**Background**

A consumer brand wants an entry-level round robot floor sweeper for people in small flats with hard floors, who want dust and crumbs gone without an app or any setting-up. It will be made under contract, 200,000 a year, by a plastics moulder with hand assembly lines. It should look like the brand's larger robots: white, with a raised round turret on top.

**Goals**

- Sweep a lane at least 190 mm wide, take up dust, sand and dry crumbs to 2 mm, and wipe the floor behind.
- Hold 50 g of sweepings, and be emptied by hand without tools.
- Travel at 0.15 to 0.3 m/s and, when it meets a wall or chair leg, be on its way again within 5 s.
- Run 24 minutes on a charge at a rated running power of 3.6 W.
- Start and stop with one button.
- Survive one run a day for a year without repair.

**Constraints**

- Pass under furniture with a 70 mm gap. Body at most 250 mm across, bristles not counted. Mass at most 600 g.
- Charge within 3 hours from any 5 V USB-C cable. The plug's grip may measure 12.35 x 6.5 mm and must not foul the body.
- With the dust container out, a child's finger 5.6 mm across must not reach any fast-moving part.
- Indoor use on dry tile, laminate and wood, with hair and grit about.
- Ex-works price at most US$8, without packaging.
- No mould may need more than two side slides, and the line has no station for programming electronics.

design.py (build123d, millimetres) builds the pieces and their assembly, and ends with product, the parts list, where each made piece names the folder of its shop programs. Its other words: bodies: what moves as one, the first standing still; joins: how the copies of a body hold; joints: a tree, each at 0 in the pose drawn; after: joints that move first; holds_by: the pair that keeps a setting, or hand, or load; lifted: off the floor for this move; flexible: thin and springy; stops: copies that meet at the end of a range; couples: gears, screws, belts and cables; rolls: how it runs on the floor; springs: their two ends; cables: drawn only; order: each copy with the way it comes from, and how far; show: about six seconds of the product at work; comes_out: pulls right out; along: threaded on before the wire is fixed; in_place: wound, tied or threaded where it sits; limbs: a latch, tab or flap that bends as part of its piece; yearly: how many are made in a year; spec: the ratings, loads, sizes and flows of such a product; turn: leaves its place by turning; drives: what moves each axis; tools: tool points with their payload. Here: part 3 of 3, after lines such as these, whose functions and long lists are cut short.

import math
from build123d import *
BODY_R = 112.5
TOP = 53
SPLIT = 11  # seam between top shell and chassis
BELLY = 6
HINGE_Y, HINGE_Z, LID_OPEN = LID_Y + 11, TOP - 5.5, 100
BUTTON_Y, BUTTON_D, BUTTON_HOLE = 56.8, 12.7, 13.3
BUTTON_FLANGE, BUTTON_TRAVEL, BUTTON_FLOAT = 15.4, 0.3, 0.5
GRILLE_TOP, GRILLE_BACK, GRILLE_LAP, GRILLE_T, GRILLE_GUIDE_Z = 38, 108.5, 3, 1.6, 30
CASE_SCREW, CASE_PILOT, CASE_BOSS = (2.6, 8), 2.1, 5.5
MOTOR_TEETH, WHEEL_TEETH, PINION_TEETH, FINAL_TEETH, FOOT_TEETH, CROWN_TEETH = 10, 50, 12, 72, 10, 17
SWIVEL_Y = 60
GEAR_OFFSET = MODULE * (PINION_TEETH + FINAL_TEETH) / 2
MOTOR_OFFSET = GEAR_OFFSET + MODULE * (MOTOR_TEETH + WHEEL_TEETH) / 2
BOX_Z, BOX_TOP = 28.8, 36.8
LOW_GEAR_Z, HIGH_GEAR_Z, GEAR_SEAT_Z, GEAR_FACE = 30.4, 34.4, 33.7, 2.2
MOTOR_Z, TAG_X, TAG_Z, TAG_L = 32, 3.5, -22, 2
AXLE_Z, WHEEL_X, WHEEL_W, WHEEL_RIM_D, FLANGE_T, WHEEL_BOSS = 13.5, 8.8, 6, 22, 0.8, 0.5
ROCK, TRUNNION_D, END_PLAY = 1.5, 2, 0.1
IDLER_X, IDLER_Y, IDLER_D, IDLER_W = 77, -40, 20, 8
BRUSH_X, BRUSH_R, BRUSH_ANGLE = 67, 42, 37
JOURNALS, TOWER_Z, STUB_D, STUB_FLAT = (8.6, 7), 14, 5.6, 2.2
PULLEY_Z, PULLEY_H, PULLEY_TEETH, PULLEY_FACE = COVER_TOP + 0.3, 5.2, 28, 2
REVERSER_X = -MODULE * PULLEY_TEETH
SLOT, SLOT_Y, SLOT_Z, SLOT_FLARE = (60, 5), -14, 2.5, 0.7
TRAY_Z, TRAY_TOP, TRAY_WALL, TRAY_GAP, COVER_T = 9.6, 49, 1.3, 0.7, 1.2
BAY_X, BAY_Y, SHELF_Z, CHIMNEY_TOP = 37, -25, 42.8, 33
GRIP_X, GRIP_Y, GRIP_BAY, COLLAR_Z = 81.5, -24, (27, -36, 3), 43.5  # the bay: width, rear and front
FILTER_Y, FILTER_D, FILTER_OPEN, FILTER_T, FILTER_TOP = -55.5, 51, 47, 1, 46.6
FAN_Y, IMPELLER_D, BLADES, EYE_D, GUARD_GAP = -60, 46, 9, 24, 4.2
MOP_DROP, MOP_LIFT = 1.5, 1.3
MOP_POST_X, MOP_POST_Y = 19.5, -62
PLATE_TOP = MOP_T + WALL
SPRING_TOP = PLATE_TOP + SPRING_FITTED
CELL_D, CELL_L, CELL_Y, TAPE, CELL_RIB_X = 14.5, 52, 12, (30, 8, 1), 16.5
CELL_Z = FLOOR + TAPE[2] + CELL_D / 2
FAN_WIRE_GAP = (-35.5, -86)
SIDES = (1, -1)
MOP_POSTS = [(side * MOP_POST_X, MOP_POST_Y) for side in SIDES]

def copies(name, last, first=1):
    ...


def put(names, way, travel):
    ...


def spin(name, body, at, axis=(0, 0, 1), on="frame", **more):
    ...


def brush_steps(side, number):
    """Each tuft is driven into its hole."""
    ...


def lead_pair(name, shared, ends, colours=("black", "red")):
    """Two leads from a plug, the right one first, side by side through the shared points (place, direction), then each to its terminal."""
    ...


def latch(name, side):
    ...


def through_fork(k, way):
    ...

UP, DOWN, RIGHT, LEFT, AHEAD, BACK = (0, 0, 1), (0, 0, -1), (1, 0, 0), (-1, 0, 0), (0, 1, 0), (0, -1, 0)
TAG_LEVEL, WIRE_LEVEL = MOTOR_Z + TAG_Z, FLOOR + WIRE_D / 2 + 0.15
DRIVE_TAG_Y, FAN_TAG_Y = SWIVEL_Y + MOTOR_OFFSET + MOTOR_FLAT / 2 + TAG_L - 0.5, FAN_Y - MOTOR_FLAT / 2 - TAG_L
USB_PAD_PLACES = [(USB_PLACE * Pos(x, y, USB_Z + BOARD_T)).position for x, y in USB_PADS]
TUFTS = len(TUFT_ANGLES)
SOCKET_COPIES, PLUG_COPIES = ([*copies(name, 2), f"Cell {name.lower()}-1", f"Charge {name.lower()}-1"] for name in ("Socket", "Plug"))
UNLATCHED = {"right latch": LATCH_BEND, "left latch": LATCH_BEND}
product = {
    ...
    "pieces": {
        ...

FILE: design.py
        "Case screw": {"bought": "TAPPING {}x{}".format(*CASE_SCREW)},
    },
    "bodies": {
        "frame": ["Chassis-1"],
        "lid": ["Lid-1"],
        "button": ["Button-1", "Switch plunger-1"],
        "tray": ["Dust tray-1", "Tray cover-1", "Filter cloth-1", "Filter frame-1"],
        "swivel": ["Swivel housing-1", "Swivel disc-1", *copies("Swivel screw", 2)],
        "rocker": ["Axle rocker-1"],
        "axle": ["Axle-1", "Crown gear-1", *copies("Drive wheel", 2), *copies("Tyre", 2)],
        "shaft": ["Vertical shaft-1", "Shaft pinion-1", "Final gear-1", "Drive pulley-1"],
        "compound gear": ["Compound gear-1"],
        "reverser": ["Reversing pulley-1"],
        "drive rotor": ["Drive motor rotor-1", "Motor pinion-1"],
        "right brush": ["Brush spindle-1", "Brush pulley-1", "Washer-1", "Pulley screw-1", "Brush hub-1", *copies("Tuft", TUFTS)],
        "left brush": ["Brush spindle-2", "Brush pulley-2", "Washer-2", "Pulley screw-2", "Brush hub-2", *copies("Tuft", 2 * TUFTS, TUFTS + 1)],
        "right idler": ["Idler wheel-1"],
        "left idler": ["Idler wheel-2"],
        "impeller": ["Fan motor rotor-1", "Impeller-1"],
        "mop": ["Mop plate-1", *copies("Mop washer", 2), *copies("Mop screw", 2), *copies("Hook pad", 2), "Mop-1"],
    },
    "joins": [
        *(["Vertical shaft-1", name, "press"] for name in ("Shaft pinion-1", "Final gear-1", "Drive pulley-1")),
        *(["Axle-1", name, "press"] for name in ("Crown gear-1", *copies("Drive wheel", 2))),
        *([f"Tyre-{k}", f"Drive wheel-{k}", "press"] for k in (1, 2)),
        ["Motor pinion-1", "Drive motor rotor-1", "press"],
        ["Impeller-1", "Fan motor rotor-1", "press"],
        ["Drive motor can-1", "Gearbox base-1", "press"],  # a light push; its flats key it, and the chassis's sump keeps it up
        ["Fan motor can-1", "Chassis-1", "snap"],
        ["Pulley pin-1", "Gearbox cover-1", "press"],
        ["Gear pin-1", "Gearbox base-1", "press"],  # a light push; the blind seats in base and cover are what keep it in
        *([name, "Chassis-1", "press"] for name in copies("Idler pin", 2)),
        *([f"Brush hub-{k}", f"Brush spindle-{k}", "snap"] for k in (1, 2)),
        *([f"Tuft-{k + 1}", f"Brush hub-{k // TUFTS + 1}", "press"] for k in range(2 * TUFTS)),
        ["Tray cover-1", "Dust tray-1", "press"],  # a finger-tight plug; at work the lid's ribs hold it down
        ["Filter frame-1", "Dust tray-1", "press"],
        ["Fan seal-1", "Fan shroud-1", "glue"],
        *([name, "Chassis-1", "glue"] for name in ("Inlet seal-1", "Inlet lip-1", "Cell tape-1")),
        *([name, "Mop plate-1", "glue"] for name in copies("Hook pad", 2)),
        *([name, "Mop-1", "sew"] for name in copies("Hook pad", 2)),
        ["Cell-1", "Cell tape-1", "glue"],
        ["Button-1", "Switch plunger-1", "rests"],
        *([name, "Main board-1", "solder"] for name in ("Switch body-1", *SOCKET_COPIES)),
        *([*pair, "press"] for pair in zip(PLUG_COPIES, SOCKET_COPIES)),
        ["USB socket-1", "USB board-1", "solder"],
    ],
    "joints": [
        # Bump and go. Both wheels are fast on one axle, so the floor holds the swivel on its course, and the body, on idlers 100 behind,
        # swings in after it like a trailer: from any angle the steering comes back to straight ahead within half a metre.
        # The gears turn the swivel with 8 mm x the pull, against the tyres' grip at 12.2 mm under 1.9 N. At friction 0.6 it pulls 0.7 N,
        # where rolling and mop ask 0.35; a blocked body asks more, the left tyre skids, and the swivel turns left until the way is free.
        # The swivel's sleeve runs in the gearbox base, but the axle turns by the difference of shaft and swivel, so its angle is counted from the shaft
        spin("shaft", "shaft", (0, SWIVEL_Y, BOX_Z)),
        spin("swivel", "swivel", (0, SWIVEL_Y, BOX_Z), on="shaft"),
        spin("rocker", "rocker", (0, SWIVEL_Y, AXLE_Z), AHEAD, "swivel", range=[-ROCK, ROCK], holds_by="load", lifted=True),
        spin("axle", "axle", (0, SWIVEL_Y, AXLE_Z), LEFT, "rocker"),
        spin("reverser", "reverser", (REVERSER_X, SWIVEL_Y, PULLEY_Z)),
        spin("compound gear", "compound gear", (0, SWIVEL_Y + GEAR_OFFSET, HIGH_GEAR_Z)),
        spin("drive rotor", "drive rotor", (0, SWIVEL_Y + MOTOR_OFFSET, MOTOR_Z)),
        spin("right brush", "right brush", (BRUSH_X, SWIVEL_Y, TOWER_Z)),
        spin("left brush", "left brush", (-BRUSH_X, SWIVEL_Y, TOWER_Z)),
        spin("right idler", "right idler", (IDLER_X, IDLER_Y, IDLER_D / 2), LEFT),
        spin("left idler", "left idler", (-IDLER_X, IDLER_Y, IDLER_D / 2), LEFT),
        spin("impeller", "impeller", (0, FAN_Y, MOTOR_Z)),
        spin("lid", "lid", (0, HINGE_Y, HINGE_Z), LEFT, range=[0, LID_OPEN], after=UNLATCHED, holds_by=["Lid-1", "Top shell-1"]),
        {"name": "button", "type": "slide", "on": "frame", "moves": "button", "at": [0, BUTTON_Y, TOP], "axis": DOWN, "range": [0, BUTTON_TRAVEL],
         "holds_by": ["Switch plunger-1", "Switch body-1"]},
        {"name": "mop", "type": "slide", "on": "frame", "moves": "mop", "at": [0, MOP_POST_Y, SPRING_TOP], "axis": UP, "range": [-MOP_DROP, MOP_LIFT],
         "holds_by": "load", "lifted": True},
        {"name": "tray", "type": "slide", "on": "frame", "moves": "tray", "at": [0, GRIP_Y, TRAY_TOP], "axis": UP, "range": [0, 50], "comes_out": True, "holds_by": "hand",
         "after": {**UNLATCHED, "lid": LID_OPEN}},
    ],
    "limbs": [latch("right latch", 1), latch("left latch", -1)],
    "stops": [
        {"joint": "lid", "at": 0, "between": ["Lid-1", "Top shell-1"]},
        {"joint": "lid", "at": LID_OPEN, "between": ["Lid-1", "Top shell-1"]},
        {"joint": "button", "at": 0, "between": ["Switch plunger-1", "Switch body-1"]},
        {"joint": "button", "at": BUTTON_TRAVEL, "between": ["Switch plunger-1", "Switch body-1"]},
        {"joint": "tray", "at": 0, "between": ["Dust tray-1", "Chassis-1"]},
        {"joint": "rocker", "at": ROCK, "between": ["Axle rocker-1", "Swivel housing-1"]},
        {"joint": "rocker", "at": -ROCK, "between": ["Axle rocker-1", "Swivel disc-1"]},
        {"joint": "mop", "at": -MOP_DROP, "between": ["Mop washer-1", "Chassis-1"]},
        {"joint": "mop", "at": MOP_LIFT, "between": ["Mop plate-1", "Chassis-1"]},
    ],
    "springs": [{"copy": f"Mop spring-{k}", "from": ["mop", [x, y, PLATE_TOP]], "to": ["frame", [x, y, SPRING_TOP]]} for k, (x, y) in enumerate(MOP_POSTS, 1)],
    "couples": [
        {"follows": "axle", "drive": "swivel", "ratio": -FOOT_TEETH / CROWN_TEETH, "between": ["Crown gear-1", "Shaft pinion-1"]},
        {"follows": "compound gear", "drive": "shaft", "ratio": -FINAL_TEETH / PINION_TEETH, "between": ["Compound gear-1", "Final gear-1"]},
        {"follows": "drive rotor", "drive": "compound gear", "ratio": -WHEEL_TEETH / MOTOR_TEETH, "between": ["Motor pinion-1", "Compound gear-1"]},
        {"follows": "right brush", "drive": "shaft", "between": ["Brush pulley-1", "Drive pulley-1"], "belt": "Open belt-1"},
        {"follows": "reverser", "drive": "shaft", "ratio": -1, "between": ["Reversing pulley-1", "Drive pulley-1"]},
        {"follows": "left brush", "drive": "reverser", "between": ["Brush pulley-2", "Reversing pulley-1"], "belt": "Short belt-1"},
    ],
    "rolls": {"along": AHEAD, "driven_by": "axle",
              "wheels": [["axle", "Tyre-1"], ["axle", "Tyre-2"], ["right idler", "Idler wheel-1"], ["left idler", "Idler wheel-2"]]},
    "drives": [
        {"joint": "shaft", "by": ["Drive motor can-1", "Drive motor rotor-1"], "rated": 0.013, "peak": 0.07, "speed": 1600},
        {"joint": "impeller", "by": ["Fan motor can-1", "Fan motor rotor-1"], "rated": 0.001, "peak": 0.004, "speed": 60000},
    ],
    "tools": [{"on": "Dust tray-1", "at": [0, SLOT_Y, TRAY_Z], "payload_kg": 0.05}],
    # Rails: USB 5 V 0.3 A from the receptacle by the USB pair to J4 (1 A) and the charger U1; cell 3.7 V, 1 A running and 2.4 A at most in use, by the cell pair to BT1 (3 A).
    # Fan motor: 0.6 A, 2 A at start or stalled; resettable fuse F1 (holds 0.75 A, trips at 1.5), J1 (2 A), the fan pair, switched by Q1.
    # Drive motor: 0.4 A, 1.6 A stalled; resettable fuse F2 (holds 0.5 A, trips at 1), J3 (2 A), the drive pair, switched by Q2, which ramps it up in 0.3 s.
    # Both motors turn anticlockwise seen from the shaft's end, so each has its red lead on the same tag, the one on the can's own +x side.
    # The button SW1 toggles a latch of two inverters, U2, which starts and cuts both motors; the cell's protection cuts on short circuit and at 2.8 V.
    "cables": [
        *lead_pair("drive", [((33, 34, 18), (0.3, 0.6, -0.7)), through_fork(0, 1), through_fork(1, 1), ((15, 104, 15), (-0.85, 0.3, 0.4))],
                   [[((x + 5, DRIVE_TAG_Y + 0.7, TAG_LEVEL + 7), LEFT), ((x, DRIVE_TAG_Y, TAG_LEVEL + 0.25), DOWN)] for x in (-TAG_X, TAG_X)]),
        *lead_pair("cell", [((-30, 19, 33), (0.4, -1, -0.3))],
                   [[((2.5 - CELL_L / 2 + pole, CELL_Y, CELL_Z + CELL_D / 2), DOWN)] for pole in SIDES], ("red", "black")),
        *lead_pair("fan", [((-36, 25, 20), (-0.7, -0.2, -0.7)), through_fork(3, 1), ((-83, 9.5, WIRE_LEVEL), (-1, -0.5, 0)), through_fork(4, -1),
                           ((-90, -44, WIRE_LEVEL), BACK), ((-84, -56, WIRE_LEVEL), (1, -0.8, 0)), through_fork(5, -1),
                           ((-50, -77, WIRE_LEVEL), (1, -0.8, 0)), ((*FAN_WIRE_GAP, WIRE_LEVEL + 0.2), RIGHT), ((-14, -83, WIRE_LEVEL), (1, 0.35, 0))],
                   [[((-TAG_X - 3, FAN_TAG_Y - 9, TAG_LEVEL + 1), (1, 0.4, 0.1)), ((TAG_X, FAN_TAG_Y, TAG_LEVEL), (0.3, 1, 0))],
                    [((-TAG_X - 1, FAN_TAG_Y - 7, WIRE_LEVEL + 0.2), (0.3, 1, 0)), ((-TAG_X, FAN_TAG_Y, TAG_LEVEL), AHEAD)]]),
        *lead_pair("usb", [((46, 25, 22), (0.8, -0.1, -0.6)), through_fork(2, -1), ((91, -14, 18), (0, -1, 0.5))],
                   [[((place.X - 1, place.Y + 6, place.Z + 7), BACK), (place, DOWN)] for place in USB_PAD_PLACES]),
    ],
    "order": [
        {"group": "axle", "steps": [
            {"put": ["Axle-1"]},
            put("Drive wheel-2", LEFT, 12),
            put("Axle rocker-1", RIGHT, 28),
            put("Crown gear-1", RIGHT, 16),
            put("Drive wheel-1", RIGHT, 12),
            put("Tyre-1", RIGHT, 10),
            put("Tyre-2", LEFT, 10)]},
        {"group": "shaft", "steps": [{"put": ["Vertical shaft-1"]}, put("Shaft pinion-1", DOWN, 10)]},
        {"group": "swivel", "steps": [{"put": ["Swivel housing-1"]}, put("@shaft", DOWN, 35), put("Thrust washer-1", UP, 25)]},
        {"group": "gearbox", "steps": [
            {"put": ["Gearbox base-1"]},
            put("Gear pin-1", UP, 15),
            put(["Drive motor can-1", "Drive motor rotor-1"], DOWN, 30),
            put("Motor pinion-1", UP, 12),
            put("@swivel", DOWN, 35),
            put("Final gear-1", UP, 18),
            put("Compound gear-1", UP, 15),
            put("Gearbox cover-1", UP, 15),
            put(copies("Cover screw", 3), UP, 20),
            put("Drive pulley-1", UP, 12),
            put("Reversing pulley-1", UP, 12),
            put("Pulley pin-1", UP, 15),
            # The swivel is closed last: until then an anvil bears the shaft's foot while gear and pulley are pressed on
            put("@axle", DOWN, 30),
            put("Swivel disc-1", DOWN, 25),
            put(copies("Swivel screw", 2), DOWN, 20)]},
        {"group": "fan", "steps": [{"put": ["Fan motor can-1", "Fan motor rotor-1"]}, put("Impeller-1", UP, 15)]},
        {"group": "main board", "steps": [
            {"put": ["Main board-1"]}, put(["Switch body-1", "Switch plunger-1"], UP, 10), put(SOCKET_COPIES, UP, 10)]},
        {"group": "USB board", "steps": [{"put": ["USB board-1"]}, put("USB socket-1", UP, 10)]},
        {"group": "tray", "steps": [
            {"put": ["Dust tray-1"]}, put("Filter cloth-1", UP, 10), put("Filter frame-1", UP, 10), put("Tray cover-1", UP, 10)]},
        {"group": "top", "steps": [
            {"put": ["Top shell-1"]},
            put("Turret-1", UP, 10),
            put("Turret screw-1", DOWN, 45),
            {"put": ["Lid-1"], "turn": {"at": [0, HINGE_Y, HINGE_Z], "axis": LEFT, "angle": 85}, "path": [[0, -1.25, -1.8], [0, -11.3, 0], [0, 0, 32]]},
            put(copies("Hinge keeper", 2), DOWN, 45),
            put(copies("Keeper screw", 4), DOWN, 45),
            # From here until the case screws are in, the top lies face down in a nest, where button, grille and tray stay by their weight
            put("Button-1", DOWN, 45),
            put("Grille-1", DOWN, 40),
            put("@tray", DOWN, 50)]},
        {"group": "right brush", "steps": brush_steps(1, 1)},
        {"group": "left brush", "steps": brush_steps(-1, 2)},
        {"group": "mop plate", "steps": [{"put": ["Mop plate-1"]}, put(copies("Hook pad", 2), DOWN, 5), put(copies("Mop spring", 2), UP, 18)]},

        {"group": "bottom", "steps": [
            {"put": ["Chassis-1"]},
            put(copies("Idler wheel", 2), DOWN, 25),
            put("Idler pin-1", LEFT, 22),
            put("Idler pin-2", RIGHT, 22),
            put("Inlet lip-1", DOWN, 10),
            put("Inlet seal-1", UP, 40),
            put("@mop plate", DOWN, 20),
            put(copies("Mop washer", 2), UP, 30),
            put(copies("Mop screw", 2), UP, 35),
            put("@gearbox", UP, 45),
            put(copies("Gearbox screw", 3), UP, 40),
            put(copies("Brush spindle", 2), DOWN, 45),
            put(copies("Brush pulley", 2), UP, 12),
            put(copies("Washer", 2), UP, 8),
            put(copies("Pulley screw", 2), UP, 12),
            # The belts are endless, and are stretched 8% over their pulleys
            {"put": ["Open belt-1"], "in_place": "wound"},
            {"put": ["Short belt-1"], "in_place": "wound"},
            put("@fan", UP, 45),
            put("Fan shroud-1", UP, 35),
            put(copies("Shroud screw", 2), UP, 40),
            put("Fan seal-1", UP, 8),
            put("Cell tape-1", UP, 40),
            put("Cell-1", UP, 40),
            put("@USB board", UP, 35),
            put(copies("USB screw", 2), UP, 40),
            put("@main board", UP, 10),
            put(copies("Board screw", 2), UP, 15),
            put(PLUG_COPIES, BACK, 10)]},
        # All in the bottom section is fast, so it is turned over and lowered into the top
        {"put": ["@top"]},
        put("@bottom", DOWN, 55),
        put(copies("Case screw", 6), DOWN, 45),
        put("@right brush", DOWN, 15),
        put("@left brush", DOWN, 15),
        put("Mop-1", DOWN, 8),
    ],
    "show": [
        {"move": {"button": BUTTON_TRAVEL}, "seconds": 0.2},
        {"move": {"button": 0}, "seconds": 0.2},
        {"move": {"shaft": 1800, "swivel": -1800, "impeller": 7200}, "seconds": 1.8, "steady": True},
        {"move": {"shaft": 2160, "impeller": 12000}, "seconds": 1.2, "steady": True},
        {"move": {"shaft": 3600, "swivel": -3240, "impeller": 17760}, "seconds": 1.4, "steady": True},
        {"move": UNLATCHED, "seconds": 0.1},
        {"move": {"lid": LID_OPEN}, "seconds": 0.8},
        {"move": {"tray": 50}, "seconds": 0.7},
    ],
    "spec": {
        "size": [225, 225, 60], "grams": 495, "volts": 3.7, "watts": 3.6, "run_hours": 0.4,
        "flows": [  # from the floor slot to the filter cloth, and from the cloth through the fan to the grille
            {"of": "air", "in": [0, SLOT_Y, BELLY], "out": [0, FILTER_Y + 7, FILTER_TOP - 0.5]},
            {"of": "air", "in": [0, FILTER_Y + 7, SHELF_Z], "out": [0, GRILLE_T / 2 - BODY_R, (GRILLE_TOP + SPLIT) / 2]},
        ],
    },
}
